We sell hand tools for workshops, farms and garages, and customers ask for a small grease gun that works in one hand. It should force grease into the nipples of bearings and joints, including awkward ones, through a flexible hose.

1. One hand holds and pumps the gun. Each full stroke delivers at least 0.3 cm³.
2. Working pressure is 207 bar (3,000 psi). Reaching it takes no more than 250 N at the end of the lever.
3. It takes a standard 3 oz cartridge: up to 35 mm outside, 30.5 to 33.5 mm bore and 130 mm long. It also takes at least 85 g of bulk grease.
4. One person can reload it without tools, and without holding anything back against a spring while the cartridge goes in.
5. There are two outlets facing different ways, so that the user can fit the hose or a straight rigid tube of up to 10.3 mm across. Both have 1/8-27 NPT male ends.
6. The hose reaches at least 280 mm from the gun to the coupler.
7. The coupler fits DIN 71412 nipples with a 6.5 mm head. It stays on by itself at full pressure and comes off by hand.
8. Empty, with hose and coupler, the gun weighs no more than 0.75 kg. Stowed and without its hose, it is no more than 300 mm long.
9. It works with ordinary mineral-oil greases, indoors and outdoors, in damp and dirt.
10. We expect to sell 50,000 a year. This is a low-priced tool: cost matters more than finish, but not more than holding pressure.

Processes and suppliers are open.

## Design

**Pressure against the hand**

The pump bore settles most of the gun. At 207 bar, a 6.5 mm bore puts 33.2 mm² × 20.7 MPa = 687 N on the piston. The return spring adds about 73 N at the end of the stroke, so the lever must supply 760 N. With a ratio of about 4.1 near the end, that is 185 N at the lever's tip, before seal drag.

An 8 mm bore would need (1,040 + 73) / 4.1 = 271 N and breaks the limit. A 5 mm bore is light to pump, but 0.3 cm³ then needs 15.3 mm of working stroke plus 3.7 mm to close the inlet. The tip would travel nearly 80 mm instead of 60, which is too much for one hand. I take 6.5 mm and a 14.5 mm stroke.

**The barrel is the handle**

A 35 mm cartridge needs a barrel of about 38 mm outside, which a hand can close around. A separate pistol handle would add a second long part and its mass for nothing, so the barrel is the fixed grip and the fingers pull a lever toward it. The pump lies across the barrel's top, in the head.

The lever turns about a rivet 35 mm above the piston's line, and its tip is about 150 mm below that rivet. The ratio is 150/35 = 4.3 at rest and 4.1 closed. On a fixed pivot, the piston's rivet would drop 2.7 mm over the stroke, which a piston with 0.03 mm of clearance can't follow. A slot would allow it, but on a line contact that wears. I hang the lever on a link 57.5 mm long, which swings 2.7 degrees and lets the piston run straight. The link is in tension, about 760 - 185 = 575 N, so thin sheet will do: its rivet holes bear 575 / (2 × 1.5 × 5) = 38 MPa.

Lever and link are 1.5 mm S355 strip. The lever is a trough with its round side to the fingers. At its shallowest, near the knee, it is about 13 mm deep with a section modulus of roughly 100 mm³: 185 N × 80 mm gives about 150 MPa, under half of the strip's 355 MPa yield. The grip is 34 mm broad, nearly as wide as the barrel. At 17 mm it would clear the barrel by only 2 mm when squeezed, and fingertips could curl round it into the gap. The broad grip's edges lie where the barrel curves away, and clear it by about 5 mm. Two tails on the link meet dents in the lever's cheeks and end the return stroke, which also keeps the piston in the head. The dents are pressed in after riveting.

**One valve instead of two**

The piston is its own inlet valve. At rest its tip just clears a 3 mm hole from the barrel. It closes the hole after 3.7 mm, and the remaining 10.8 mm delivers 33.2 × 10.8 = 358 mm³. A separate inlet valve would save the lost travel but add a ball, a spring and a seat.

The outlet valve is a 4 mm ball on a 3 mm edge. Its spring presses 1.25 N, so it opens at about 1.8 bar. The follower can feed up to just under 1 bar in the narrowest cartridge, so the gun doesn't ooze at rest. A pressed-in retainer holds the ball's spring.

On a blocked nipple the ball keeps the hose at pressure, and grease could jet into the hand as the coupler comes off. A bleed past the ball lets it down first: an M5 screw on the left of the head, with a knurled knob and a cone on a 2 mm seat. There 207 bar pushes with only 20.7 × 3.14 = 65 N, so fingers can shut it. Half a turn opens it, and the grease leaves by a 2.5 mm vent that points forward, away from the user. The vent is wider than the gap at the seat, so most of the pressure is spent before the grease comes out. A collar on the knob keeps the fingers off the vent.

The piston is 16MnCr5, headed, case-hardened and ground to 6.47 mm. A 6 × 1.5 O-ring near the bore's mouth seals it.

**A head for 207 bar**

Only the pump bore, valve, outlets and bleed see full pressure; the barrel's socket sees the feed alone. That allows a die casting in A380, which 50,000 a year pays for. The thinnest high-pressure wall is at the O-ring's groove, 8.9 mm inside a 12 mm nose. If full pressure reaches it, the hoop stress is 20.7 × (6² + 4.45²) / (6² - 4.45²) = 71 MPa, where A380 yields at about 160 MPa; the groove's sharp corners and repeated strokes must still be worked out. The casting needs draft, a slide for the socket and stock in the bores; the inlet, the cross passage and the bleed are drilled from solid.

The hose goes on the top outlet. The front outlet lies only 15 mm above the piston, where the hose's 13 mm hexagon would strike the 18 mm return spring. A plain tube up to 10.3 mm passes there, through the lever's fork.

The ports are tapped 1/8-27 NPSI, a straight thread made to take taper studs. A straight thread also lets the plug for the idle outlet run freely down to a cone seat on the 6.3 mm throat, so it seals on metal and not in its thread.

**Feeding and reloading**

The barrel is steel tube with a 35.6 mm bore and a 1.2 mm wall. Cutting a 1.5 mm pitch thread would take about 0.9 mm of that wall, so the M39 thread is rolled up from the tube. The barrel screws out of the head by hand.

A rubber cup follows the grease, pushed by a long spring: 16.5 N when empty, 67 N drawn back. Its thin lip seals on the barrel or curls into a cartridge. A T-handle on a 6 mm rod draws it back 125 mm, which leaves 130 mm in front for the cartridge.

A notched rod would also hold it, but only at set places and with the notches running through the cup's seal. A tilting catch plate grips a plain rod anywhere. Its heel is 16.4 mm from the rod's axis and the biting edges are 2.14 mm apart in height, so it holds when friction exceeds 2.14 / (2 × 16.4) = 0.065; greased steel has about 0.1. Pushing its tab toward the rod squares the plate and frees the rod. The rod then slides home through the follower, so only the handle, 30 mm long, and the catch's tab stand below the barrel in use.

The end cap and spring guide are drawn from sheet. The barrel's rolled rim and three dimples hold the cap, and the guide rests on the same dimples, without screws or welds.

**A coupler that tightens under pressure**

Four jaws sit in a cone 40 degrees from the axis and grip the nipple with faces 20 degrees from it. By shape alone they hold while the plunger presses tan 40 / tan 20 - 1 = 1.31 times the pull. At 207 bar the grease pushes the nipple out with 406 N over the 5 mm hole, while the plunger presses 953 N, spring included. That holds 953 / 1.31 = about 730 N, or 1.8 times the need. A narrower cone would hold harder but resist being tilted off.

The sleeve and body are turned from free-cutting steel, and the jaws are pressed from sheet and case-hardened.

**Bought parts and assembly**

I buy the ball, O-ring, semi-tubular rivets and hose. The hose is 4 × 9 mm, rated 207 bar with 830 bar burst.

Ball, spring and retainer go into the head first, then plug, bleed screw, O-ring and gasket. The piston follows with its seat and return spring. Link and lever are riveted on, and the cheeks dented. The catch goes into the end cap and the barrel is rolled over it; guide, spring, follower and rod follow, and the T-handle is screwed on with thread-locker. The barrel then screws into the head. The coupler is stacked in its sleeve, the hose ends are crimped, and the hose is screwed in with sealant. Every gun is then tested for priming, output, pressure and rod lock.

**Check against the brief**

The model that follows still lacks five changes named below: steel bushes in the ports, a relief valve, a coupler that vents before it lets go, a wiper on the nose and stiffer tails on the link. It can't go into production until they are in.

1. Output: met, 0.36 cm³. One-hand use is to be tested: the open lever's tip stands about 109 mm from the back of the barrel, a long reach; if small hands can't span it, the lever must rest closer in.
2. Lever force: met by calculation, about 185 N at the tip plus seal drag, for which the 250 N limit leaves 65 N. Pressure: missed, because taper studs add hoop tension to the cast ports. Tightened 2.5 turns past hand-tight, a stud wedges the 9.49 mm thread open by up to 2.5 × 0.941 / 16 = 0.15 mm, or 1.5%, and A380 yields at about 0.4%. A thicker wall would be stretched nearly as far, so both ports need steel bushes, sealed into wider bosses and worked out for a tightened stud and 207 bar together, which I haven't done. Pressure is then to be tested. Nothing caps it, though: 250 N at the tip gives up to (250 × 4.1 - 73) / 33.2 = 28.7 MPa, or 287 bar, over the hose's rating, so a relief valve must be added. Piston clearance can reach about 0.05 mm at the loose end of the tolerances.
3. Grease: met by size. The follower sweeps 995 mm² × 125 mm = 124 cm³, or about 112 g at 0.9 g/cm³, well over 85 g. The narrowest cartridge has little room to spare and must be tried.
4. Reloading: met in principle; the catch's grip and its release, about 65 N against a full spring, are to be tested.
5. Outlets: met for the hose on top and a plain rigid tube in front. The hose can't go in front.
6. Hose: met, 315 mm between the undersides of its end hexagons.
7. Coupler: holding at full pressure is met by calculation. Without pressure only the spring grips, so a hard tug can pull it off. Release is to be tested; dry jaws may need a twist as well as a tilt, or the sleeve backed off a turn. On a blocked nipple the user must open the bleed first; if that is forgotten, grease can still jet into the hand, so the coupler must be made to vent before its jaws let go. The bleed is one more part to seal, and both its seal and its flow are to be tested.
8. Mass: about 0.67 kg by estimate without the five changes, to be weighed with them. Length: met, 267 mm with the lever open and 270 mm squeezed.
9. Environment: nitrile suits the grease, and most steel pieces are zinc plated. The piston, the plug, the jaws with their plunger and most springs are not, so corrosion is to be tested. Dirt isn't kept out yet: the bare piston carries it to the O-ring, and the nose needs a wiper.
10. Volume: the processes suit it. Cost: not costed; parts, tooling and assembly must be priced before release.

There are three further weak spots, and all stay open. Squeezed, the lever clears the barrel by only about 5 mm, and play in the rivets can take about 2 mm of that. That can still crush a fingertip. The grip is broad to keep fingertips out of the gap, and widened only sideways because the reach is already long, but a large hand may still curl round it. It must be tried on small and large hands before production, and the lever stopped further out if a fingertip gets in. Forcing the lever open with more than about 100 N at its tip puts 100 × 150/13 = 1,150 N on the link's tails and bends them, so they must be made stiffer. And the follower spring, drawn right back, is only 1.5 mm from solid; its tolerances must be worked out, and the barrel lengthened if they use that up.

design.py (build123d, millimetres) builds the pieces and their assembly, and ends with product, the parts list, where each made piece names the folder of its shop programs. Its other words: bodies: what moves as one, the first standing still; joins: how the copies of a body hold; joints: a tree, each at 0 in the pose drawn; holds_by: the pair that keeps a setting, or hand, or load; flexible: thin and springy; stops: copies that meet at the end of a range; loops: pins that close a linkage; followers: pushed along until they touch; springs: their two ends; order: each copy with the way it comes from, and how far; show: about six seconds of the product at work; stands: false if it is held, hung or bolted down; set: formed after fitting; comes_out: pulls right out; yearly: how many are made in a year; spec: the ratings, loads, sizes and flows of such a product; aside: pushed off its place meanwhile. Part 1 of 2:

FILE: design.py
"""Mini pistol-grip grease gun, 207 bar. Heights count from the head's lower rim; the lever is at -y."""
from math import acos, cos, degrees, dist, radians, sin, sqrt, tan

from build123d import *


# Standard faces
NPT_D, NPT_PITCH, NPT_DEEP = 10.29, 0.941, 0.75  # 1/8-27 NPT stud
NPT_TIP, NPT_TAPER = 9.99, 1 / 16  # over its crests at the tip; its pitch diameter is 9.24 there and 9.49 at the gauge plane, 4 mm up
# 1/8-27 NPSI dryseal port, pitch diameter 9.49, in which the stud wedges from its gauge plane on; straight for want of a taper tap
NPSI_D, NPSI_DRILL = 10.25, 9
PLUG_D = 10  # 1/8-27 NPSM class 2A, pitch diameter 9.39, on which the plug runs freely down either port to its seat
COUNTERSINK = 10.6
POINT, JIG_POINT = tan(radians(20)), tan(radians(31))  # slopes of the points of 140 and 118 degree drills
FINE = 1  # pitch of the coupler's thread
BARREL_M, BARREL_PITCH = 39, 1.5  # M39 x 1.5, rolled up from the tube
RIVET_D, RIVET_HOLE = 5, 5.2
RIVET_PLAY = 0.1  # the rivets are set loose enough to turn

# Head
SKIRT_D, SKIRT_H, RIM_D, RIM_H = 42, 17.5, 43.5, 2.5
SOCKET_DEEP, SOCKET_RELIEF = 15, 3
PILOT_D, PILOT_L, PILOT_LEAD = BARREL_M + 0.2, 3, 0.4  # a plain bore squares the barrel before its thread starts
BOSS_D, TOWER_D = 14.2, 14.6
PUMP_Z, FRONT_Z, TOP_Z = 24, 39, 52.5
TOWER_Y, FRONT_Y, SHOULDER_Y, NOSE_Y = 16.5, -15, -21.5, -40
NOSE_D, LUG_W, LUG_R = 12, 5.5, 6
BORE, BORE_END, MOUTH, PORT, WAY, INLET_Y = 6.5, 10, 0.4, 3, 4.2, -3  # pump bore, its chamfer, and the passages
GROOVE_AT, GROOVE_D, GROOVE_W, RING_BORE, CORD = 4, 8.9, 2, 6, 1.5  # O-ring 6 x 1.5 near the bore's mouth
TOP_THREAD, FRONT_THREAD, TAP_ROOM = 8.5, 15, 1.5
THROAT, FRONT_THROAT = 6.3, 24  # a throat under each outlet's thread, whose edge is the plug's seat
VALVE_D, VALVE_Z, SUMP_Z, BALL_D = 5, 28.5, 21, 4  # check valve and the edge of its seat
RETAINER_Z, RETAINER_H, RETAINER_FIT, RETAINER_BORE = 34.5, 3, 6, 2.5  # it is pressed down onto a shoulder
RETAINER_D = RETAINER_FIT + 0.08
RETAINER_SLOT = (1.2, 1)  # lets grease by even if the ball shuts its spring
PLUG_DEEP, PLUG_THREAD, PLUG_NOSE, PLUG_TIP = 8, 5.5, 7.6, 5  # the idle outlet's plug lies below the open threads, its cone tight on the seat
PLUG_KEY, PLUG_SOCKET = 4.76, 4  # 3/16 inch key
BLEED_M, BLEED_PITCH, BLEED_X, BLEED_BOSS = 5, 0.8, 16, 10  # M5 bleed screw in a boss on the tower's side
BLEED_THREAD, BLEED_DEEP, BLEED_SEAT, VENT_D, VENT_X = 5.5, 9.5, 2, 2.5, 9  # the vent passes beside the front outlet
BLEED_GRIP, BLEED_NECK, BLEED_COLLAR, BLEED_KNOB = 5, 3, (16, 1.5), (10, 7)  # the knob is knurled
BLEED = Location((BLEED_X, TOWER_Y, FRONT_Z), (0, 90, 0))  # its z points out of the boss

# Linkage: rivets at (y, z)
LUG_PIN, TOP_PIN, PISTON_PIN = (-4, 59), (-61.5, 59), (-75.5, PUMP_Z)
SHEET = 1.5
LINK_W, LINK_BACK, LINK_EYE, LINK_TAIL = 8.9, 13, 8.7, 15
STOP_Y, DENT_X, DENT_Z, DENT_SLOPE = -63, 4.7, (45, 47), 35  # the link's tails bear on a dent in each cheek of the lever
FORK_W, FORK_EYE, GRIP_W = 12.6, 9.2, 34
BULGE, BULGE_Z = 1, (29, 31.5, 47, 50)  # room for a rigid tube to the front outlet
SPINE, KNEE_R = ((-114.5, BULGE_Z[0]), (-69.5, -17.5), (-92, -98)), 18
LEVER_EDGE = ((-69.5, 63), (-85.5, 30, 40), (-102, 5), (-102, -87), (-80, -95, 4), (-62, -45, 120), (-55.5, -18, 38),
              (-75, 10.5, 3), (-64.5, 14, 6), (-64.5, 24, 6), (-66, 27, 3), (-60, 42, 6), (-60.5, 49, 2), (-57.5, 51.5))

# Piston and return spring
STROKE = 14.5
PISTON_D, PISTON_HEAD, PISTON_TAIL = BORE - 0.03, 9.2, 5.5
PISTON_NECK, PISTON_L = 15, BORE_END - STROKE - PISTON_PIN[0]  # from the rivet
PISTON_ROOT = (6.7, 4)  # left unground under the head
THIN = 1  # sheet of the washers
SEAT = dict(outer=18, top=11.5, high=1.5, hole=7.4)

# Barrel
BARREL_D, WALL, END_Z, END_R, ROLL = 38, 1.2, -165, 9.5, 45  # the tube's end is rolled over the end cap
GASKET_D, GASKET_BORE, GASKET_T, GASKET_SQUEEZE = 38.8, 31, 1.5, 0.25
MOUTH_Z, BARREL_THREAD, BARREL_LEAD = SOCKET_DEEP - GASKET_T + GASKET_SQUEEZE, 13.5, 0.8  # two pitches of thread are left to tighten on
BANDS, BAND_L, RINGS, RING_DEEP = (-76, -118), 16.5, 12, 0.2  # knurled grips
DIMPLE_Z, DIMPLE_R, DIMPLE_IN = -151, 3, 1.3
BARREL_TURN, CAP_TURN, HANDLE_TURN = -33, 65, 85

# Follower and rod lock
ROD_D, ROD_TOP, ROD_HEAD, ROD_THREAD, ROD_PITCH = 6, 11, (10, 2.5), 13, 1  # M6
ROD_HOLE, TRAVEL = ROD_D + 0.4, 125  # the follower draws back behind the grease of a full 3 oz cartridge, 130 long
WASHER_D, CUP_BASE, CUP_LIP, CUP_WALL = 20, 4, 6, 0.8
LIP_SQUEEZE, BEAD_SQUEEZE = 0.3, 0.2  # of the cup, in the barrel and on the rod
BACKING = dict(outer=29.5, top=21, high=2, hole=ROD_HOLE)  # enters the 30.5 to 33.5 bore of a 3 oz cartridge
GUIDE_D, GUIDE_FLANGE, GUIDE_R = 21, 35.2, 2.4
CATCH_Z, CATCH_TILT, CATCH_HOLE, CATCH_EYE = END_Z + 10, 6, 6.2, 13
HEEL_L, HEEL_W = 17.4, 5  # the catch rocks on its heel in a window of the end cap
CATCH_FLAT, CATCH_R, LEG_L, TAB_L, TAB_W, TAB_BEND = 6.2, 2.5, 9, 10.5, 7, 55
SLOT, SLOT_PLAY = (CATCH_FLAT + CATCH_R, 13.8), 0.6  # for the catch's leg, which stops on its inner edge
HUB_D, HUB_L = 10.5, 27
HUB_THREAD = 15
BAR_L, BAR_W, BAR_T, BAR_SAG = 44, 8, 3, 3

# Hose and its ends, along their own z from the hexagon's underside
HOSE_D, HOSE_BORE = 9, 4
HEX, HEX_H, STUD_L, RELIEF = 13, 5.5, 10, 1.5
STUD_IN = (7, 6.5)  # with sealant, 2.5 turns past hand-tight in the head (0.15 tight) and 2 in the coupler (0.12)
NECK_D, COLLAR_D, COLLAR_Z, STEM_L, STEM_BORE, STUD_BORE = 6.2, 7, 8, 23, 2.5, 4
BARBS, BARB_PITCH, BARB_H, BARB_LAND, GROOVE = 3, 4, 0.4, 0.5, 1.2
FERRULE_D, FERRULE_L, CRIMP_AF, CRIMP_L, RIDGE_D = 12, 19, 10, 14, 11.3
FERRULE_FLOOR, CRIMP_WALL, CRIMP_RAMP = 1.1, 1.1, 2.5
HOSE_WAY = ((150, 6), (76, 144), (130, 26))  # radius and angle of each bow
HOSE_IN = HEX_H + FERRULE_L
TOP_END = Location((0, TOWER_Y, TOP_Z + STUD_L - STUD_IN[0]))
FAR_END = TOP_END * Pos(0, 0, HOSE_IN)
for bow, angle in HOSE_WAY:
    FAR_END *= Pos(0, -bow, 0) * Rot(angle, 0, 0) * Pos(0, bow, 0)
FAR_END *= Location((0, 0, HOSE_IN), (180, 0, 0))

# Coupler, down its own z from its top face; it grips a DIN 71412 nipple head of 6.5 mm
COUPLER = FAR_END * Pos(0, 0, STUD_IN[1] - STUD_L)
COUPLER_HEX, COUPLER_HEX_H, COUPLER_TOP, SLEEVE_D, SLEEVE_END = 16, 15.5, 13, 16, -43.5
KNURL, KNURL_D, NOSE_R = (-27.5, -35), 16.4, 1.5  # band with a diamond knurl
SLEEVE_M, SLEEVE_THREAD, SLEEVE_MOUTH = 14, 17.5, 8
CONE, JAW_FACE = 40, 20  # from the axis: spring and grease wedge the jaws shut against a straight pull, and a tilted nipple pries them open
SPIGOT_D, SPIGOT_THREAD, SPIGOT_RELIEF, SEAL_BORE, SEAL_FLOOR, PORT_THREAD = 12.6, -31.5, 2, 9, -20, 8
JAW_T, JAW_L, JAW_GRIP, JAW_TOE, JAW_D, JAW_GAP, JAW_LIFT = 1.2, 3.7, 5.8, 7.4, 10.6, 0.3, 1
PLUNGER_D, PLUNGER_T, PLUNGER_HUB, PLUNGER_L, PLUNGER_HOLE = 12.4, 1.2, SEAL_BORE - 0.15, 4.4, 5
SEAL_H, SEAL_BASE, SEAL_WALL, SEAL_SQUEEZE, SEAL_NOSE, SEAL_HOLE = 5, 2, 0.8, 0.25, 1, 2

# Places that follow from the sizes
SEAT_Y = PISTON_PIN[0] + PISTON_NECK - SEAT["high"] + THIN
VALVE_DEEP = TOP_Z - VALVE_Z - (VALVE_D - PORT) / 2 * POINT
BALL_Z = VALVE_Z + sqrt(BALL_D**2 - PORT**2) / 2
PLUG_L = FRONT_THREAD + TAP_ROOM + (NPSI_DRILL - THROAT) / 2 * JIG_POINT - PLUG_DEEP + (THROAT - PLUG_TIP) / 2
STUD_CONE = (NPT_D - NPT_TIP) / NPT_TAPER
FLOOR_Z = END_Z + WALL
WASHER_Z = ROD_TOP - ROD_HEAD[1] - SHEET
BACKING_Z = WASHER_Z - CUP_BASE
DIMPLE_AT = BARREL_D / 2 - WALL + DIMPLE_R - DIMPLE_IN
CAP_D, ROLL_Z = BARREL_D - 2 * WALL - 0.06, END_Z + END_R - WALL
CAP_TOP = DIMPLE_Z - sqrt(DIMPLE_R**2 - (DIMPLE_AT - CAP_D / 2) ** 2)
HEEL_X = sqrt((CAP_D / 2 - WALL) ** 2 - (HEEL_W / 2) ** 2)
HEEL_Z = CATCH_Z + SHEET / 2 - HEEL_X * tan(radians(CATCH_TILT))
GUIDE_Z = DIMPLE_Z + sqrt(DIMPLE_R**2 - (DIMPLE_AT - GUIDE_FLANGE / 2) ** 2)
GUIDE_H = BACKING_Z - THIN - BACKING["high"] - TRAVEL - GUIDE_Z
ROD_L = ROD_TOP - END_Z + ROD_THREAD - 1
TAPER, CONE_Z, SLEEVE_TOP = tan(radians(CONE)), SLEEVE_END + 0.5, -COUPLER_HEX_H
LIP_Z = CONE_Z + (JAW_TOE - SLEEVE_MOUTH) / 2 / TAPER
PLUNGER_Z = LIP_Z + JAW_L + 0.05
SEAL_Z, SPIGOT_END = PLUNGER_Z + PLUNGER_L, PLUNGER_Z + PLUNGER_T + JAW_LIFT
LIFT = -END_Z + HUB_L + BAR_T

# Coil springs: wire, outside, active coils, free length, fitted length
SPRINGS = {
    "Return spring": (1.6, 18, 6, 54, SHOULDER_Y - SEAT_Y),
    "Ball spring": (0.3, 3.6, 3, 5, RETAINER_Z - BALL_Z - 1.32),
    "Follower spring": (1.7, 28.8, 10.5, 190, BACKING_Z - THIN - WALL - GUIDE_Z),
    "Catch spring": (0.5, 8, 3, 12, CATCH_Z - FLOOR_Z - 1.2),
    "Coupler spring": (1, 6.3, 6, 17, SEAL_FLOOR - SEAL_Z - SEAL_BASE),
}
UP = (Align.CENTER, Align.CENTER, Align.MIN)


def outline(*corners):
    """A face from corners (u, v), or (u, v, radius) where they are rounded."""
    with BuildSketch() as face:
        Polygon(*[c[:2] for c in corners], align=None)
        for u, v, radius in (c for c in corners if len(c) == 3):
            fillet(face.vertices().sort_by_distance((u, v, 0))[0], radius)
    return face.sketch


def turned(*corners, arc=360):
    """A round body about z from the corners (r, z) of its half section."""
    with BuildPart() as body:
        with BuildSketch(Plane.XZ):
            add(outline(*corners))
        revolve(axis=Axis.Z, revolution_arc=arc)
    return body.part


def drilled(d, deep, point=POINT):
    """What a drill takes out, from z = 0 down."""
    return turned((0, 0), (d / 2, 0), (d / 2, -deep), (0, -deep - d / 2 * point))


def ring(outer, inner, high):
    with BuildPart() as part:
        with BuildSketch():
            Circle(outer / 2)
            Circle(inner / 2, mode=Mode.SUBTRACT)
        extrude(amount=high)
    return part.part


def hexagon(flats, high, top=None):
    """A spanner hexagon with both ends chamfered at 30 degrees; top is the diameter of its upper face, if that is smaller."""
    with BuildPart() as part:
        with BuildSketch():
            RegularPolygon(flats / 2, 6, major_radius=False)
        extrude(amount=high)
        r = flats / 2 - 0.2
        face = top / 2 if top else r
        add(turned((0, 0), (r, 0), (r + 1.7, 1), (r + 1.7, high - 1 - (r - face) / 1.7), (face, high), (0, high)), mode=Mode.INTERSECT)
    return part.part


def embossed(outer, top, high, hole):
    """A washer whose raised middle centres a spring."""
    r = top / 2
    return turned((hole / 2, high), (r, high), (r + high, 0), (outer / 2, 0), (outer / 2, THIN), (r + high, THIN), (r, high + THIN), (hole / 2, high + THIN))


def facing_front(y, z):
    """Its z points toward the lever."""
    return Plane.XZ.offset(-y).location * Pos(0, z)


def head_casting():
    r, tower = SKIRT_D / 2, TOWER_D / 2
    with BuildPart() as head:
        add(turned((0, 0), (RIM_D / 2, 0), (RIM_D / 2, RIM_H, 0.8), (r, RIM_H + 0.5), (r, SKIRT_H, 1.2), (0, SKIRT_H + 1)))
        with Locations((0, TOWER_Y)):
            add(turned((0, SKIRT_H - 1), (tower, SKIRT_H - 0.5, 2), (tower, TOP_Z, 0.6), (0, TOP_Z)))
        with BuildSketch(Plane.XZ.offset(-TOWER_Y)):  # pump barrel, on a foot
            with Locations((0, PUMP_Z)):
                Circle(BOSS_D / 2)
            add(outline((-6.3, SKIRT_H), (6.3, SKIRT_H), (5.3, PUMP_Z - 4), (-5.3, PUMP_Z - 4)))
        extrude(amount=TOWER_Y - SHOULDER_Y - 2)
        with BuildSketch(Plane.XZ.offset(-TOWER_Y)):  # front outlet, on a web
            with Locations((0, FRONT_Z)):
                Circle(BOSS_D / 2)
            with Locations((0, (PUMP_Z + FRONT_Z) / 2)):
                Rectangle(LUG_W + 1.5, FRONT_Z - PUMP_Z)
        extrude(amount=TOWER_Y - FRONT_Y)
        with Locations(facing_front(SHOULDER_Y, PUMP_Z)):  # shoulder and guide for the return spring
            nose = SHOULDER_Y - NOSE_Y
            add(turned((0, -2.5), (8.4, -2.2), (8.4, 0), (7.1, 0), (7.1, 2.5), (NOSE_D / 2, 4), (NOSE_D / 2, nose, 0.6), (0, nose)))
        with Locations(Location((0, TOWER_Y, FRONT_Z), (0, 90, 0))):  # boss for the bleed screw
            Cylinder(BLEED_BOSS / 2, BLEED_X, align=UP)
        with BuildSketch(Plane.YZ):  # lug
            y, z = LUG_PIN
            add(outline((y - LUG_R, FRONT_Z), (TOWER_Y, FRONT_Z), (TOWER_Y, TOP_Z - 0.8), (y + LUG_R, TOP_Z - 0.8, 2), (y + LUG_R, z), (y - LUG_R, z)))
            with Locations(LUG_PIN):
                Circle(LUG_R)
        extrude(amount=LUG_W / 2, both=True)
    return head.part


def pipe_port(deep):
    """A countersunk 1/8 port, from z = 0 down."""
    r, sink = NPSI_D / 2, COUNTERSINK / 2
    return turned((0, 0), (sink, 0), (r, r - sink), (r, -deep), (0, -deep)) + drilled(NPSI_DRILL, deep + TAP_ROOM, JIG_POINT)


def make_head():
    r, pilot, relief = BARREL_M / 2, PILOT_D / 2, SOCKET_DEEP - SOCKET_RELIEF
    with BuildPart() as head:
        add(head_casting())
        add(turned((0, 0), (pilot + PILOT_LEAD, 0), (pilot, PILOT_LEAD), (pilot, PILOT_L), (r, PILOT_L + pilot - r), (r, relief), (pilot, relief),
                   (pilot, SOCKET_DEEP), (0, SOCKET_DEEP)), mode=Mode.SUBTRACT)
        with Locations((0, INLET_Y)):
            Cylinder(PORT / 2, PUMP_Z, align=UP, mode=Mode.SUBTRACT)
        with Locations((0, TOWER_Y, TOP_Z)):  # top outlet and check valve
            add(pipe_port(TOP_THREAD), mode=Mode.SUBTRACT)
            Cylinder(THROAT / 2, 2 * (TOP_Z - RETAINER_Z - RETAINER_H), mode=Mode.SUBTRACT)
            Cylinder(RETAINER_FIT / 2, 2 * (TOP_Z - RETAINER_Z), mode=Mode.SUBTRACT)
            add(drilled(VALVE_D, VALVE_DEEP), mode=Mode.SUBTRACT)
            add(drilled(PORT, TOP_Z - SUMP_Z), mode=Mode.SUBTRACT)
        with Locations(facing_front(FRONT_Y, FRONT_Z)):  # front outlet, for a rigid tube through the lever's fork
            add(pipe_port(FRONT_THREAD), mode=Mode.SUBTRACT)
            add(drilled(THROAT, FRONT_THROAT, JIG_POINT), mode=Mode.SUBTRACT)
            add(drilled(PORT, TOWER_Y - FRONT_Y - 1), mode=Mode.SUBTRACT)
        with Locations(BLEED):  # bleed from the throat past the check valve
            Cylinder(BLEED_M / 2, 2 * BLEED_THREAD, mode=Mode.SUBTRACT)
            add(drilled(BLEED_M - BLEED_PITCH, BLEED_DEEP, JIG_POINT), mode=Mode.SUBTRACT)
            add(drilled(BLEED_SEAT, BLEED_X - 1), mode=Mode.SUBTRACT)
        with Locations(facing_front(TOWER_Y, FRONT_Z) * Pos(VENT_X, 0, 0)):  # its vent, pointing forward
            Cylinder(VENT_D / 2, BLEED_BOSS, align=UP, mode=Mode.SUBTRACT)
        with Locations(facing_front(NOSE_Y, PUMP_Z)):  # pump bore and the O-ring's groove
            Cylinder(BORE / 2, 2 * (BORE_END - NOSE_Y), mode=Mode.SUBTRACT)
            add(turned((0, 0), (BORE / 2 + MOUTH, 0), (0, -BORE / 2 - MOUTH)), mode=Mode.SUBTRACT)
            with Locations((0, 0, -GROOVE_AT)):
                Cylinder(GROOVE_D / 2, GROOVE_W, mode=Mode.SUBTRACT)
            add(drilled(WAY, TOWER_Y - NOSE_Y - 1), mode=Mode.SUBTRACT)
        with BuildSketch(Plane.YZ):
            with Locations(LUG_PIN):
                Circle(RIVET_HOLE / 2)
        extrude(amount=LUG_W, both=True, mode=Mode.SUBTRACT)
    return head.part


def make_piston():
    head, r, root, ground = PISTON_HEAD / 2, PISTON_D / 2, PISTON_ROOT[0] / 2, PISTON_NECK + PISTON_ROOT[1]
    with BuildPart() as piston:
        add(turned((0, -PISTON_TAIL), (head, -PISTON_TAIL, 1), (head, PISTON_NECK), (root, PISTON_NECK, 0.5), (root, ground), (r, ground),
                   (r, PISTON_L - 0.7), (r - 0.4, PISTON_L), (0, PISTON_L)))
        Cylinder(RIVET_HOLE / 2, 2 * PISTON_HEAD, rotation=(0, 90, 0), mode=Mode.SUBTRACT)
    return piston.part


def make_spring_seat():
    return embossed(**SEAT)


def make_retainer():
    """A bush, knurled into the valve's bore with its slot toward the ball."""
    r, hole, (wide, deep) = RETAINER_D / 2, RETAINER_BORE / 2, RETAINER_SLOT
    with BuildPart() as retainer:
        add(turned((hole, 0), (r, 0, 0.3), (r, RETAINER_H, 0.3), (hole, RETAINER_H)))
        Box(2 * RETAINER_D, wide, 2 * deep, mode=Mode.SUBTRACT)
    return retainer.part


def link_cheek():
    """The link's side, about its rear rivet."""
    front, stop = TOP_PIN[0] - LUG_PIN[0], STOP_Y - LUG_PIN[0]
    with BuildSketch() as cheek:
        add(outline((0, LINK_BACK), (front, LINK_BACK), (front, 0), (0, 0)))
        add(outline((front - LINK_EYE + 1, 0), (front - 6, -LINK_TAIL, 1.5), (stop, -LINK_TAIL, 0.8), (stop, 0)))
        with Locations((0, 0), (front, 0)):
            Circle(LINK_EYE)
        fillet(cheek.vertices().filter_by(lambda v: abs(v.Y) < 0.1 and front < v.X < 0), 2)
        fillet(cheek.vertices().sort_by_distance((stop, -LINK_EYE, 0))[0], 0.8)
    return cheek.sketch

def make_link():
    with BuildPart() as link:
        with BuildSketch(Plane.XZ):
            for w, top, bend, mode in ((LINK_W / 2, LINK_BACK, 2 * SHEET, Mode.ADD), (LINK_W / 2 - SHEET, LINK_BACK - SHEET, SHEET, Mode.SUBTRACT)):
                add(outline((-w, -20), (w, -20), (w, top, bend), (-w, top, bend)), mode=mode)
        extrude(amount=80, both=True)
        with BuildSketch(Plane.YZ):
            add(link_cheek())
            with Locations((0, 0), (TOP_PIN[0] - LUG_PIN[0], 0)):
                Circle(RIVET_HOLE / 2, mode=Mode.SUBTRACT)
        extrude(amount=LINK_W, both=True, mode=Mode.INTERSECT)
    return link.part


def grip_width(z):
    share = min(max((9 - z) / 36, 0), 1)
    return FORK_W + (GRIP_W - FORK_W) * share**2 * (3 - 2 * share)


def lever_form(inset, back=-45):
    """The lever's trough before it is trimmed: its outside, or inset by the sheet its inside."""
    with BuildLine() as path:
        FilletPolyline(*SPINE, radius=KNEE_R)
    spine = path.wire()
    w, (z0, z1, z2, z3) = FORK_W / 2 - inset, BULGE_Z
    with BuildPart() as form:
        for k in range(25):
            (y, z, _), slant = spine @ (k / 24), -1 / (spine % (k / 24)).Y
            half = grip_width(z) / 2 - inset
            middle = y + (inset + half) * slant
            with BuildSketch(Plane.XY.offset(z)):
                with BuildLine():
                    EllipticalCenterArc((0, middle), half, half * slant, start_angle=180, arc_size=180)
                    Polyline((half, middle), (half, back), (-half, back), (-half, middle))
                make_face()
        loft()
        extrude(form.faces().sort_by(Axis.Z)[-1], amount=45)
        with BuildSketch(Plane.XZ.offset(-back)):
            add(outline((w, z0), (w + BULGE, z1), (w + BULGE, z2), (w, z3), (-w, z3), (-w - BULGE, z2), (-w - BULGE, z1), (-w, z0)))
        extrude(amount=back + 100 - inset)
    return form.part


def dents(inset):
    """What the two dents take from the trough's outside, or inset by the sheet from its inside; their front edges are sheared square."""
    x, out, slope = DENT_X - inset, GRIP_W / 2, radians(DENT_SLOPE)
    low, high, ramp = DENT_Z[0] - inset * tan(slope / 2), DENT_Z[1] + inset * tan(slope / 2), (out - x) / tan(slope)
    with BuildPart() as pair:
        with BuildSketch(Plane.XZ.offset(-STOP_Y)):
            add(outline((x, low), (out, low - ramp), (out, high + ramp), (x, high)))
            mirror(about=Plane.YZ)
        extrude(amount=-FORK_EYE)
    return pair.part

def make_lever(dented=True):
    """Once it is riveted, its cheeks are dented in behind the link's tails: that ends the return stroke."""
    outside, inside = lever_form(0), lever_form(SHEET, -44)
    with BuildPart() as lever:
        add(outside - dents(0) if dented else outside)
        add(inside - dents(SHEET) if dented else inside, mode=Mode.SUBTRACT)
        with BuildSketch(Plane.YZ):
            add(outline(*LEVER_EDGE))
            with Locations(TOP_PIN):
                Circle(FORK_EYE)
            with Locations(TOP_PIN, PISTON_PIN):
                Circle(RIVET_HOLE / 2, mode=Mode.SUBTRACT)
        extrude(amount=GRIP_W, both=True, mode=Mode.INTERSECT)
    return lever.part


def rivet(grip):
    """Semi-tubular rivet as set, with its head on z = 0."""
    r, end = RIVET_D / 2, -grip - RIVET_PLAY
    with BuildPart() as part:
        with BuildSketch(Plane.XZ):
            with BuildLine():
                Polyline((4.5, 0.4), (4.5, 0), (r, 0), (r, end), (3.7, end))
                ThreePointArc((3.7, end), (2.8, end - 0.9), (1.9, end))
                Polyline((1.9, end), (1.75, end + 0.5), (0, end + 1.3), (0, 1.5))
                TangentArc((0, 1.5), (4.5, 0.4), tangent=(1, 0))
            make_face()
        revolve(axis=Axis.Z)
    return part.part


def barrel_tube(end):
    r, crest, wide, run_out = BARREL_D / 2, BARREL_M / 2, RING_DEEP / sqrt(3), MOUTH_Z - BARREL_THREAD
    rings = [top - BAND_L * k / (RINGS - 1) for top in BANDS for k in range(RINGS)]
    grooves = [corner for z in rings for corner in ((r, z + wide), (r - RING_DEEP, z), (r, z - wide))]
    return turned((r - WALL, end), (r - WALL, MOUTH_Z), (crest - BARREL_LEAD, MOUTH_Z), (crest, MOUTH_Z - BARREL_LEAD), (crest, run_out),
                  (r, run_out), *grooves, (r, end))


def make_barrel():
    with BuildPart() as barrel:
        with Locations((0, 0, DIMPLE_Z)):  # three dimples stake the end cap and carry the spring guide
            with PolarLocations(DIMPLE_AT, 3):
                Sphere(DIMPLE_R)
            Cylinder((BARREL_D - WALL) / 2, 3 * DIMPLE_R, mode=Mode.INTERSECT)
        add(barrel_tube(ROLL_Z))
        with Locations((0, 0, DIMPLE_Z)), PolarLocations(DIMPLE_AT, 3):
            Sphere(DIMPLE_R - WALL, mode=Mode.SUBTRACT)
        with BuildSketch(Plane.XZ):  # rolled rim
            with BuildLine():
                outer, inner = (CenterArc((BARREL_D / 2 - END_R, ROLL_Z), radius, 0, -ROLL) for radius in (END_R, END_R - WALL))
                Line(outer @ 0, inner @ 0)
                Line(outer @ 1, inner @ 1)
            make_face()
        revolve(axis=Axis.Z)
    return barrel.part


def cap_openings():
    """Corners of the slot (x, y) for the catch's leg, which also vents, and of the window (y, z) for its heel."""
    y, wide, low = (TAB_W + SLOT_PLAY) / 2, (HEEL_W + SLOT_PLAY) / 2, HEEL_Z - SHEET - SLOT_PLAY
    return [(SLOT[0], -y), (SLOT[1], -y), (SLOT[1], y), (SLOT[0], y)], [(-wide, low), (wide, low), (wide, HEEL_Z), (-wide, HEEL_Z)]


def make_end_cap():
    r, corner, (slot, window) = CAP_D / 2, END_R - WALL, cap_openings()
    with BuildPart() as cap:
        add(turned((0, END_Z), (r, END_Z, corner), (r, CAP_TOP), (r - WALL, CAP_TOP), (r - WALL, FLOOR_Z, corner - WALL), (0, FLOOR_Z)))
        with BuildSketch(Plane.XY.offset(END_Z)):
            Circle(ROD_HOLE / 2)
            add(outline(*slot))
        extrude(amount=corner, mode=Mode.SUBTRACT)
        with BuildSketch(Plane.YZ):
            add(outline(*window))
        extrude(amount=-CAP_D, mode=Mode.SUBTRACT)
    return cap.part


def make_gasket():
    return ring(GASKET_D, GASKET_BORE, GASKET_T)


def make_follower_rod():
    r, (head, high) = ROD_D / 2, ROD_HEAD
    return turned((0, 0), (head / 2, 0, 0.8), (head / 2, -high), (r, -high), (r, -ROD_L), (0, -ROD_L))


def make_follower_washer():
    return ring(WASHER_D, BACKING["hole"], SHEET)


def make_follower_cup():
    """A thin lip flares out to the barrel and curls in to enter a cartridge; a bead wipes the rod; four nibs hold the washer."""
    rod, rim, base, seat, top = ROD_D / 2, BARREL_D / 2 - WALL + LIP_SQUEEZE, BACKING["outer"] / 2, WASHER_D / 2, CUP_BASE + CUP_LIP
    boss, high, nib, belly, wall = BACKING["top"] / 2, BACKING["high"], CUP_BASE + SHEET, CUP_BASE + 1.5, CUP_WALL * sqrt(2)
    with BuildPart() as cup:
        add(turned((rod + 0.1, -high), (boss, -high), (boss + high, 0), (base, 0), (base, 1), (rim, belly - 0.4), (rim, belly + 0.4), (base, top),
                   (base - CUP_WALL, top - 0.3), (rim - CUP_WALL, belly), (base - wall, 1.2), (seat + 2, 1.2), (seat + 1.5, nib + 1.5), (seat, nib + 1.5),
                   (seat, CUP_BASE), (rod + 0.1, CUP_BASE), (rod - BEAD_SQUEEZE, CUP_BASE - 1), (rod - BEAD_SQUEEZE, CUP_BASE - 1.5), (rod + 0.1, CUP_BASE - 2.5)))
        with PolarLocations(0, 4):
            add(turned((seat - 0.7, nib), (seat + 0.5, nib), (seat + 0.5, nib + 1.4), (seat - 0.7, nib + 0.4), arc=18))
    return cup.part


def make_follower_backing():
    return embossed(**BACKING)


def make_spring_guide():
    r, hole = GUIDE_D / 2, ROD_HOLE / 2
    return turned((GUIDE_FLANGE / 2, 0), (GUIDE_FLANGE / 2, WALL), (r, WALL, GUIDE_R), (r, GUIDE_H, GUIDE_R + 2 * WALL), (hole, GUIDE_H),
                  (hole, GUIDE_H - WALL), (r - WALL, GUIDE_H - WALL, GUIDE_R + WALL), (r - WALL, 0, GUIDE_R + WALL))


def catch_flat(tip):
    with BuildSketch() as flat:
        Circle(CATCH_EYE / 2)
        add(outline((0, -TAB_W / 2), (tip, -TAB_W / 2, 3), (tip, TAB_W / 2, 3), (0, TAB_W / 2)))
        add(outline((0, HEEL_W / 2), (-HEEL_L, HEEL_W / 2, 0.5), (-HEEL_L, -HEEL_W / 2, 0.5), (0, -HEEL_W / 2)))
        fillet(flat.vertices().filter_by(lambda v: abs(v.X) < CATCH_EYE / 2), 1)
    return flat.sketch


def make_catch_plate():
    """A heel, an eye that bites the rod, a leg through the end cap, and the thumb's tab."""
    with BuildPart() as catch:
        with BuildSketch():
            add(catch_flat(CATCH_FLAT + LEG_L + TAB_L))
            Circle(CATCH_HOLE / 2, mode=Mode.SUBTRACT)
        extrude(amount=SHEET / 2, both=True)
        for x, angle, side in ((CATCH_FLAT + LEG_L, TAB_BEND, 1), (CATCH_FLAT, 90, -1)):
            hinge = Axis((x, 0, side * (SHEET / 2 + CATCH_R)), (0, -side, 0))
            beyond = catch.part.split(Plane.YZ.offset(x))
            split(bisect_by=Plane.YZ.offset(x), keep=Keep.BOTTOM)
            revolve(catch.faces().sort_by(Axis.X)[-1], hinge, angle)
            add(beyond.rotate(hinge, angle))
    return catch.part


def handle_casting():
    end, low = BAR_L / 2, -HUB_L - BAR_T
    with BuildPart() as handle:
        with BuildSketch(Plane.XZ) as bar:  # a bowed bar with a finger stop at each end
            with BuildLine():
                ThreePointArc((-end, low + BAR_SAG), (0, low), (end, low + BAR_SAG))
                Polyline((end, low + BAR_SAG), (end, low + BAR_SAG + 4), (end - 3.5, low + BAR_SAG + 4), (end - 6, 1.7 - HUB_L))
                ThreePointArc((end - 6, 1.7 - HUB_L), (0, -HUB_L), (6 - end, 1.7 - HUB_L))
                Polyline((6 - end, 1.7 - HUB_L), (3.5 - end, low + BAR_SAG + 4), (-end, low + BAR_SAG + 4), (-end, low + BAR_SAG))
            make_face()
            fillet(bar.vertices(), 1.5)
        extrude(amount=BAR_W / 2, both=True)
        fillet(handle.edges().group_by(Axis.Y)[0] + handle.edges().group_by(Axis.Y)[-1], 1.4)
        add(turned((0, 0), (HUB_D / 2, 0, 0.5), (HUB_D / 2, low + 1, 1), (0, low + 0.8)))
    return handle.part


def make_t_handle():
    with BuildPart() as handle:
        add(handle_casting())
        Cylinder(ROD_D / 2, 2 * HUB_THREAD, mode=Mode.SUBTRACT)
        add(drilled(ROD_D - ROD_PITCH, HUB_L - 2), mode=Mode.SUBTRACT)
    return handle.part


def barbs():
    """Heights of the barbs' square faces, which hold the hose, from the tip down."""
    return [STEM_L - 3 - k * BARB_PITCH for k in range(BARBS)]


def make_hose_nipple():
    root, stem, crest, collar = NPT_TIP / 2 - NPT_DEEP, HOSE_BORE / 2, HOSE_BORE / 2 + BARB_H, HEX_H + GROOVE
    teeth = [corner for z in barbs() for corner in ((crest, z + BARB_LAND), (crest, z), (stem, z), (stem, z - GROOVE))]
    with BuildPart() as nipple:
        add(hexagon(HEX, HEX_H))
        add(turned((0, -STUD_L), (root, -STUD_L), ((NPT_TIP + NPT_DEEP * NPT_TAPER) / 2, NPT_DEEP - STUD_L), (NPT_D / 2, STUD_CONE - STUD_L),
                   (NPT_D / 2, -RELIEF), (root, -RELIEF), (root, 0), (0, 0)))
        add(turned((0, STEM_L), (stem - 0.1, STEM_L), *teeth, (stem, COLLAR_Z), (COLLAR_D / 2, COLLAR_Z), (COLLAR_D / 2, collar), (NECK_D / 2, collar), (NECK_D / 2, HEX_H), (0, HEX_H)))
        Cylinder(STEM_BORE / 2, 2 * STEM_L, mode=Mode.SUBTRACT)
        with Locations(Location((0, 0, -STUD_L), (180, 0, 0))):
            add(drilled(STUD_BORE, STUD_L + HEX_H - 1), mode=Mode.SUBTRACT)
    return nipple.part


def make_ferrule():
    """As crimped from end to end: its thick rim is swaged 0.9 smaller, which shuts the floor behind the nipple's collar,
    and six flats squeeze the hose by a third on the barbs."""
    r, ridge, flat, start = FERRULE_D / 2, RIDGE_D / 2, CRIMP_AF / 2, FERRULE_L - CRIMP_L
    with BuildPart() as dent:
        with BuildSketch(Plane.YZ):
            add(outline((flat, FERRULE_L), (flat, start), (r + 0.2, start - CRIMP_RAMP), (r + 0.2, FERRULE_L)))
        extrude(amount=r, both=True)
    with BuildPart() as room:
        with Locations((0, 0, FERRULE_FLOOR)):
            Cylinder(ridge - CRIMP_WALL - 0.2, FERRULE_L - FERRULE_FLOOR, align=UP)
        with PolarLocations(0, 6), Locations((0, -CRIMP_WALL)):
            add(dent.part, mode=Mode.SUBTRACT)
    with BuildPart() as ferrule:
        add(turned((NECK_D / 2, 0), (r, 0, 0.5), (r, start - CRIMP_RAMP), (ridge, start), (ridge, FERRULE_L), (NECK_D / 2, FERRULE_L)))
        with PolarLocations(0, 6):
            add(dent.part, mode=Mode.SUBTRACT)
        add(room.part, mode=Mode.SUBTRACT)
    return ferrule.part


def make_hose():
    grip = HOSE_IN - COLLAR_Z
    with BuildPart() as hose:
        with BuildLine(Plane.YZ) as way:
            run = Line((0, 0), (0, grip))
            for radius, angle in HOSE_WAY:
                run = JernArc(run @ 1, run % 1, radius, angle)
            Line(run @ 1, run @ 1 + grip * (run % 1))
        with BuildSketch():
            Circle(HOSE_D / 2)
            Circle(HOSE_BORE / 2, mode=Mode.SUBTRACT)
        sweep(path=way.line)
    return hose.part


def make_coupler_body():
    r, root, neck = SLEEVE_M / 2, SPIGOT_D / 2, -COUPLER_HEX_H
    with BuildPart() as body:
        with Locations((0, 0, neck)):
            add(hexagon(COUPLER_HEX, COUPLER_HEX_H, COUPLER_TOP))
        add(turned((0, neck), (root, neck), (root, neck - SPIGOT_RELIEF), (r, neck - SPIGOT_RELIEF), (r, SPIGOT_THREAD), (root, SPIGOT_THREAD - r + root), (root, SPIGOT_END), (0, SPIGOT_END)))
        add(pipe_port(PORT_THREAD), mode=Mode.SUBTRACT)
        r = SEAL_BORE / 2
        add(turned((0, 0), (PORT / 2, 0), (PORT / 2, SEAL_FLOOR), (r, SEAL_FLOOR), (r, SPIGOT_END + 0.4), (r + 0.4, SPIGOT_END), (0, SPIGOT_END)), mode=Mode.SUBTRACT)
    return body.part


def make_coupler_sleeve():
    r, mouth, bore, thread = SLEEVE_D / 2, SLEEVE_MOUTH / 2, (SLEEVE_M - FINE) / 2, SLEEVE_TOP - SLEEVE_THREAD
    band = (r, KNURL[1]), (KNURL_D / 2, KNURL[1]), (KNURL_D / 2, KNURL[0]), (r, KNURL[0])
    return turned((mouth, SLEEVE_END), (r, SLEEVE_END, NOSE_R), *band, (r, SLEEVE_TOP), (SLEEVE_M / 2, SLEEVE_TOP), (SLEEVE_M / 2, thread), (bore, thread),
                  (bore, CONE_Z + (bore - mouth) / TAPER), (mouth, CONE_Z))


def jaw_sides():
    """Corners (r, z) of a jaw's inside and outside, from the lip up: an upright wall, a foot that lies on the sleeve's cone, and a coined gripping face."""
    lip, toe, r, grip = JAW_GRIP / 2, JAW_TOE / 2, JAW_D / 2, tan(radians(JAW_FACE))
    inner = toe - JAW_T / cos(radians(CONE))
    coined = (lip - inner) / (TAPER - grip)
    return ([(lip, 0), (lip + coined * grip, coined), (r - JAW_T, (r - JAW_T - inner) / TAPER), (r - JAW_T, JAW_L)],
            [(toe, 0), (r, (r - toe) / TAPER), (r, JAW_L)])


def make_jaw():
    """A quarter of a ring, about +x, with its gripping lip on z = 0."""
    inside, outside = jaw_sides()
    with BuildPart() as jaw:
        add(turned(*outside, *inside[::-1]))
        with BuildSketch():
            with Locations((JAW_GAP / sqrt(2), 0)):
                Rectangle(SLEEVE_D, SLEEVE_D, rotation=-45, align=Align.MIN)
        extrude(amount=2 * JAW_L, both=True, mode=Mode.INTERSECT)
    return jaw.part


def make_seal_plunger():
    """It bears on the jaws and encloses the seal, so that the rubber has no gap to blow into."""
    hole, hub, r = PLUNGER_HOLE / 2, PLUNGER_HUB / 2, PLUNGER_D / 2
    return turned((hole, 0), (r, 0), (r, PLUNGER_T), (hub, PLUNGER_T), (hub, PLUNGER_L), (hole, PLUNGER_L))


def make_coupler_seal():
    """Two thin lips that the grease presses home: one in the body's bore, greased at assembly, and a hollow nose that folds back over the nipple's tip."""
    r, nose, hole, tip, lip = SEAL_BORE / 2, PLUNGER_HOLE / 2, SEAL_HOLE / 2, -PLUNGER_L - SEAL_NOSE, SEAL_BORE / 2 + SEAL_SQUEEZE
    return turned((hole, tip), (hole + 0.5, tip), (nose, -PLUNGER_L), (nose, 0), (r - 0.1, 0), (r - 0.1, SEAL_BASE), (lip, SEAL_H - 1), (r, SEAL_H), (r - SEAL_WALL, SEAL_H),
                  (r - SEAL_WALL - 0.4, SEAL_BASE), (nose - SEAL_WALL, SEAL_BASE), (nose - SEAL_WALL, 0.3 - PLUNGER_L), (hole, tip + 0.6))


def spring(name):
    """The room that a coil spring takes up as fitted."""
    wire, outer, _, _, fitted = SPRINGS[name]
    return ring(outer, outer - 2 * wire, fitted)


def plug_nose():
    """Corners (r, z) of the plug below its thread; the 90 degree cone seats in either outlet."""
    r, tip = PLUG_NOSE / 2, PLUG_TIP / 2
    return [(r, r - PLUG_D / 2 - PLUG_THREAD), (r, r - tip - PLUG_L), (tip, -PLUG_L), (0, -PLUG_L)]


def make_outlet_plug():
    with BuildPart() as plug:
        add(turned((0, 0), (PLUG_D / 2, 0), (PLUG_D / 2, -PLUG_THREAD), *plug_nose()))
        with BuildSketch():
            RegularPolygon(PLUG_KEY / 2, 6, major_radius=False)
        extrude(amount=-PLUG_SOCKET, mode=Mode.SUBTRACT)
    return plug.part


def make_bleed_screw():
    """Its 90 degree cone shuts a seat small enough for fingers to hold; the collar keeps them off the vent."""
    r, neck, seat, (collar, thick), (knob, high) = BLEED_M / 2, BLEED_NECK / 2, BLEED_SEAT / 2, BLEED_COLLAR, BLEED_KNOB
    edge, under = -BLEED_DEEP - (r - BLEED_PITCH / 2 - seat) * JIG_POINT, 1
    return turned((0, edge - 0.5), (seat - 0.5, edge - 0.5), (neck, edge + neck - seat), (neck, neck - r - BLEED_GRIP), (r, -BLEED_GRIP), (r, under),
                  (collar / 2, under), (collar / 2, under + thick), (knob / 2, under + thick), (knob / 2, under + thick + high, 0.8), (0, under + thick + high))


GUN = Pos(0, 0, LIFT)
CAP = GUN * Rot(0, 0, CAP_TURN)
PUMP = GUN * Location((0, *PISTON_PIN), (-90, 0, 0))
NOZZLE = GUN * COUPLER
ENDS = (GUN * TOP_END * Rot(0, 0, 15), GUN * FAR_END * Rot(0, 0, 8))

if __name__ == "__main__":
    assembly = Compound(children=[
        GUN * make_head(),  # Head-1
        GUN * Pos(0, TOWER_Y, BALL_Z) * Sphere(BALL_D / 2),  # Check ball-1
        GUN * Pos(0, TOWER_Y, RETAINER_Z - SPRINGS["Ball spring"][4]) * spring("Ball spring"),  # Ball spring-1
        GUN * Pos(0, TOWER_Y, RETAINER_Z) * make_retainer(),  # Retainer-1
        GUN * facing_front(FRONT_Y + PLUG_DEEP, FRONT_Z) * make_outlet_plug(),  # Outlet plug-1
        GUN * BLEED * make_bleed_screw(),  # Bleed screw-1
        GUN * Pos(0, 0, SOCKET_DEEP - GASKET_T) * make_gasket(),  # Gasket-1
        PUMP * make_piston(),  # Piston-1
        GUN * facing_front(NOSE_Y + GROOVE_AT, PUMP_Z) * Torus((RING_BORE + CORD) / 2, CORD / 2),  # O-ring-1
        PUMP * Pos(0, 0, PISTON_NECK - SEAT["high"]) * make_spring_seat(),  # Spring seat-1
        PUMP * Pos(0, 0, PISTON_NECK - SEAT["high"] + THIN) * spring("Return spring"),  # Return spring-1
        GUN * Pos(0, *LUG_PIN) * make_link(),  # Link-1
        GUN * make_lever(),  # Lever-1
        GUN * Location((-LINK_W / 2, *LUG_PIN), (0, -90, 0)) * rivet(LINK_W),  # Lug rivet-1
        *[GUN * Location((-FORK_W / 2, *pin), (0, -90, 0)) * rivet(FORK_W) for pin in (TOP_PIN, PISTON_PIN)],  # Lever rivet
        GUN * Rot(0, 0, BARREL_TURN) * make_barrel(),  # Barrel-1
        CAP * make_end_cap(),  # End cap-1
        CAP * Pos(0, 0, FLOOR_Z) * spring("Catch spring"),  # Catch spring-1
        CAP * Location((0, 0, CATCH_Z), (0, -CATCH_TILT, 0)) * make_catch_plate(),  # Catch plate-1
        GUN * Pos(0, 0, GUIDE_Z) * make_spring_guide(),  # Spring guide-1
        GUN * Pos(0, 0, GUIDE_Z + WALL) * spring("Follower spring"),  # Follower spring-1
        GUN * Location((0, 0, BACKING_Z), (180, 0, 0)) * make_follower_backing(),  # Follower backing-1
        GUN * Pos(0, 0, BACKING_Z) * make_follower_cup(),  # Follower cup-1
        GUN * Pos(0, 0, WASHER_Z) * make_follower_washer(),  # Follower washer-1
        GUN * Pos(0, 0, ROD_TOP) * make_follower_rod(),  # Follower rod-1
        GUN * Location((0, 0, END_Z), (0, 0, HANDLE_TURN)) * make_t_handle(),  # T-handle-1
        GUN * TOP_END * Pos(0, 0, COLLAR_Z) * make_hose(),  # Hose-1
        *[end * make_hose_nipple() for end in ENDS],  # Hose nipple
        *[end * Pos(0, 0, HEX_H) * make_ferrule() for end in ENDS],  # Ferrule
        NOZZLE * Rot(0, 0, 14) * make_coupler_body(),  # Coupler body-1
        NOZZLE * make_coupler_sleeve(),  # Coupler sleeve-1
        *[NOZZLE * Location((0, 0, LIP_Z), (0, 0, 90 * k)) * make_jaw() for k in range(4)],  # Jaw
        NOZZLE * Pos(0, 0, PLUNGER_Z) * make_seal_plunger(),  # Seal plunger-1
        NOZZLE * Pos(0, 0, SEAL_Z) * make_coupler_seal(),  # Coupler seal-1
        NOZZLE * Pos(0, 0, SEAL_Z + SEAL_BASE) * spring("Coupler spring"),  # Coupler spring-1
    ])


def at(x, y, z, frame=GUN):
    return list((frame * Pos(x, y, z)).position)


def way(x, y, z, frame):
    return list((frame * Pos(x, y, z)).position - frame.position)


def made(name, material, finish, **more):
    return {name: {"folder": name.lower().replace(" ", "_").replace("-", "_"), "material": material, "finish": finish, **more}}


def thread(male, d, pitch, start, end):
    return {"male": male, "d": d, "pitch": pitch, "from": start, "to": end}


def put(copy, source, travel):
    return {"put": [copy], "from": source, "travel": travel}


def lever_angle(stroke):
    """Between link and lever, with the piston so far in."""
    link, arm, span = dist(LUG_PIN, TOP_PIN), dist(TOP_PIN, PISTON_PIN), dist(LUG_PIN, (PISTON_PIN[0] + stroke, PUMP_Z))
    return degrees(acos((link**2 + arm**2 - span**2) / (2 * link * arm)))


SWING = lever_angle(0) - lever_angle(STROKE)
JAWS, JAW_SLIDE = {f"jaw{k}": f"Jaw-{k}" for k in (1, 2, 3, 4)}, JAW_LIFT / cos(radians(CONE))
CHAMBER = at(0, TOWER_Y, PUMP_Z)
TAB_WAY = (-sin(radians(TAB_BEND + CATCH_TILT)), 0, cos(radians(TAB_BEND + CATCH_TILT)))
X, Y, Z, FRONT, BELOW, NOZZLE_UP = [1, 0, 0], [0, 1, 0], [0, 0, 1], [0, -1, 0], [0, 0, -1], way(0, 0, 1, NOZZLE)
ZINC, STEEL, TURNING, NITRILE = "zinc steel", "steel DC01", "free-cutting steel 11SMnPb30", "rubber NBR"
STRIP = "structural steel S355"  # cold-forming strip S355MC

product = {
    "name": "Mini pistol-grip grease gun",
    "yearly": 50000,
    "stands": False,
    "pieces": {
        **made("Head", "aluminium A380", "aluminium", threads=[
            thread(False, BARREL_M, BARREL_PITCH, [0, 0, PILOT_L], [0, 0, SOCKET_DEEP - SOCKET_RELIEF]),
            thread(False, NPSI_D, NPT_PITCH, [0, TOWER_Y, TOP_Z], [0, TOWER_Y, TOP_Z - TOP_THREAD]),
            thread(False, NPSI_D, NPT_PITCH, [0, FRONT_Y, FRONT_Z], [0, FRONT_Y + FRONT_THREAD, FRONT_Z]),
            thread(False, BLEED_M, BLEED_PITCH, [BLEED_X, TOWER_Y, FRONT_Z], [BLEED_X - BLEED_THREAD, TOWER_Y, FRONT_Z])]),
        **made("Outlet plug", "cold-heading steel C10C", "blackened steel", threads=[thread(True, PLUG_D, NPT_PITCH, [0, 0, 0], [0, 0, -PLUG_THREAD])]),
        **made("Bleed screw", TURNING, ZINC, threads=[thread(True, BLEED_M, BLEED_PITCH, [0, 0, 0], [0, 0, -BLEED_GRIP])]),
        **made("Retainer", "cold-heading steel C10C", ZINC),
        **made("Gasket", NITRILE, "black rubber"),
        **made("Piston", "case-hardening steel 16MnCr5", "steel"),
        **made("Spring seat", STEEL, ZINC),
        **made("Link", STRIP, ZINC),
        **made("Lever", STRIP, ZINC, set=True),
        **made("Barrel", "mild steel S235", ZINC, set=True, threads=[thread(True, BARREL_M, BARREL_PITCH, [0, 0, MOUTH_Z], [0, 0, MOUTH_Z - BARREL_THREAD])]),
        **made("End cap", STEEL, ZINC),
        **made("Catch plate", "steel C45", ZINC),
        **made("Spring guide", STEEL, ZINC),
        **made("Follower backing", STEEL, ZINC),
        **made("Follower cup", NITRILE, "black rubber"),
        **made("Follower washer", STEEL, ZINC),
        **made("Follower rod", "cold-heading steel C10C", ZINC, threads=[thread(True, ROD_D, ROD_PITCH, [0, 0, -ROD_L], [0, 0, ROD_THREAD - ROD_L])]),
        **made("T-handle", "zinc", "nickel", threads=[thread(False, ROD_D, ROD_PITCH, [0, 0, 0], [0, 0, -HUB_THREAD])]),
        **made("Hose nipple", TURNING, ZINC, threads=[{**thread(True, NPT_D, NPT_PITCH, [0, 0, -STUD_L], [0, 0, -RELIEF]), "taper": "1:16"}]),
        **made("Ferrule", "cold-heading steel C10C", ZINC, set=True),
        **made("Coupler body", TURNING, ZINC, threads=[
            thread(False, NPSI_D, NPT_PITCH, [0, 0, 0], [0, 0, -PORT_THREAD]),
            thread(True, SLEEVE_M, FINE, [0, 0, SPIGOT_THREAD], [0, 0, -COUPLER_HEX_H - SPIGOT_RELIEF])]),
        **made("Coupler sleeve", TURNING, ZINC, threads=[thread(False, SLEEVE_M, FINE, [0, 0, SLEEVE_TOP], [0, 0, SLEEVE_TOP - SLEEVE_THREAD])]),
        **made("Jaw", STEEL, "blackened steel"),
        **made("Seal plunger", "cold-heading steel C10C", "blackened steel"),
        **made("Coupler seal", NITRILE, "black rubber"),
        **{k: v for name in SPRINGS for k, v in made(name, "spring steel", ZINC if name == "Return spring" else "steel").items()},
        "Check ball": {"bought": f"BALL {BALL_D}"},
        "O-ring": {"bought": "ORING 6x1.5", "material": NITRILE},
        "Lug rivet": {"bought": "semi-tubular rivet 5 x 12, oval head, steel", "material": ZINC, "finish": ZINC, "grams": 2, "set": True},
        "Lever rivet": {"bought": "semi-tubular rivet 5 x 16, oval head, steel", "material": ZINC, "finish": ZINC, "grams": 2.6, "set": True},
        "Hose": {"bought": "braided grease hose 4 x 9, 207 bar working, 830 bar burst", "material": "rubber NBR with braid", "finish": "black", "grams": 22, "flexible": True},
    },
    "bodies": {
        "frame": ["Head-1"],
        "link": ["Link-1", "Lug rivet-1"],
        "lever": ["Lever-1", "Lever rivet-1", "Lever rivet-2"],
        "piston": ["Piston-1", "Spring seat-1", "Return spring-1"],
        "ball": ["Check ball-1"],
        "barrel": ["Barrel-1", "End cap-1", "Spring guide-1", "Follower spring-1", "Catch spring-1"],
        "rod": ["Follower rod-1", "T-handle-1"],
        "follower": ["Follower cup-1", "Follower washer-1", "Follower backing-1"],
        "catch": ["Catch plate-1"],
        "seal": ["Seal plunger-1", "Coupler seal-1"],
        **{jaw: [copy] for jaw, copy in JAWS.items()},
    },
    "joins": [
        ["Retainer-1", "Head-1", "press"],
        ["Lug rivet-1", "Link-1", "stake"],  # all three rivets are rolled over with play: captive, but free to turn
        *[[f"Lever rivet-{k}", "Lever-1", "stake"] for k in (1, 2)],
        ["Barrel-1", "End cap-1", "stake"],
        ["Follower washer-1", "Follower cup-1", "snap"],
        ["T-handle-1", "Follower rod-1", "glue"],  # thread-locker
        *[[f"Ferrule-{k}", other, "crimp"] for k in (1, 2) for other in ("Hose-1", f"Hose nipple-{k}")],
    ],
    "joints": [
        {"name": "link", "type": "hinge", "on": "frame", "moves": "link", "at": at(0, *LUG_PIN), "axis": X},
        {"name": "lever", "type": "hinge", "on": "link", "moves": "lever", "at": at(0, *TOP_PIN), "axis": X, "range": [0, SWING]},
        {"name": "piston", "type": "slide", "on": "frame", "moves": "piston", "at": at(0, NOSE_Y, PUMP_Z), "axis": Y, "range": [0, STROKE]},
        # The ball lifts as far as the flow asks, at most until its spring is shut
        {"name": "check", "type": "slide", "on": "frame", "moves": "ball", "at": at(0, TOWER_Y, BALL_Z), "axis": Z, "range": [0, 1], "holds_by": "load"},
        {"name": "barrel", "type": "screw", "on": "frame", "moves": "barrel", "at": at(0, 0, 0), "axis": BELOW, "pitch": BARREL_PITCH,
         "range": [0, 360 * MOUTH_Z / BARREL_PITCH], "comes_out": True, "holds_by": ["Gasket-1", "Barrel-1"]},
        # The catch has no pin: its heel rocks on the edge of the window
        {"name": "catch", "type": "hinge", "on": "barrel", "moves": "catch", "at": at(-HEEL_X, 0, HEEL_Z, CAP), "axis": way(0, 1, 0, CAP), "range": [0, CATCH_TILT]},
        # Rod and follower can turn as well, and the follower rests on the grease
        {"name": "rod", "type": "slide", "on": "barrel", "moves": "rod", "at": at(0, 0, END_Z), "axis": BELOW, "range": [0, TRAVEL], "holds_by": ["Catch plate-1", "Follower rod-1"]},
        {"name": "follower", "type": "slide", "on": "rod", "moves": "follower", "at": at(0, 0, BACKING_Z), "axis": BELOW, "range": [0, TRAVEL], "holds_by": "load"},
        {"name": "seal", "type": "slide", "on": "frame", "moves": "seal", "at": at(0, 0, PLUNGER_Z, NOZZLE), "axis": NOZZLE_UP, "range": [0, JAW_LIFT]},
        # The jaws lie free in the cone; off a nipple they settle until they butt
        *[{"name": jaw, "type": "slide", "on": "frame", "moves": jaw, "at": at(JAW_GRIP / 2, 0, LIP_Z, NOZZLE * Rot(0, 0, 90 * k)),
           "axis": way(TAPER, 0, 1, NOZZLE * Rot(0, 0, 90 * k)), "range": [0, JAW_SLIDE]} for k, jaw in enumerate(JAWS)],
    ],
    "followers": [{"joint": "seal", "between": ["Seal plunger-1", *JAWS.values()], "toward": -1}],
    "loops": [{"between": ["lever", "piston"], "at": at(0, *PISTON_PIN), "axis": X}],
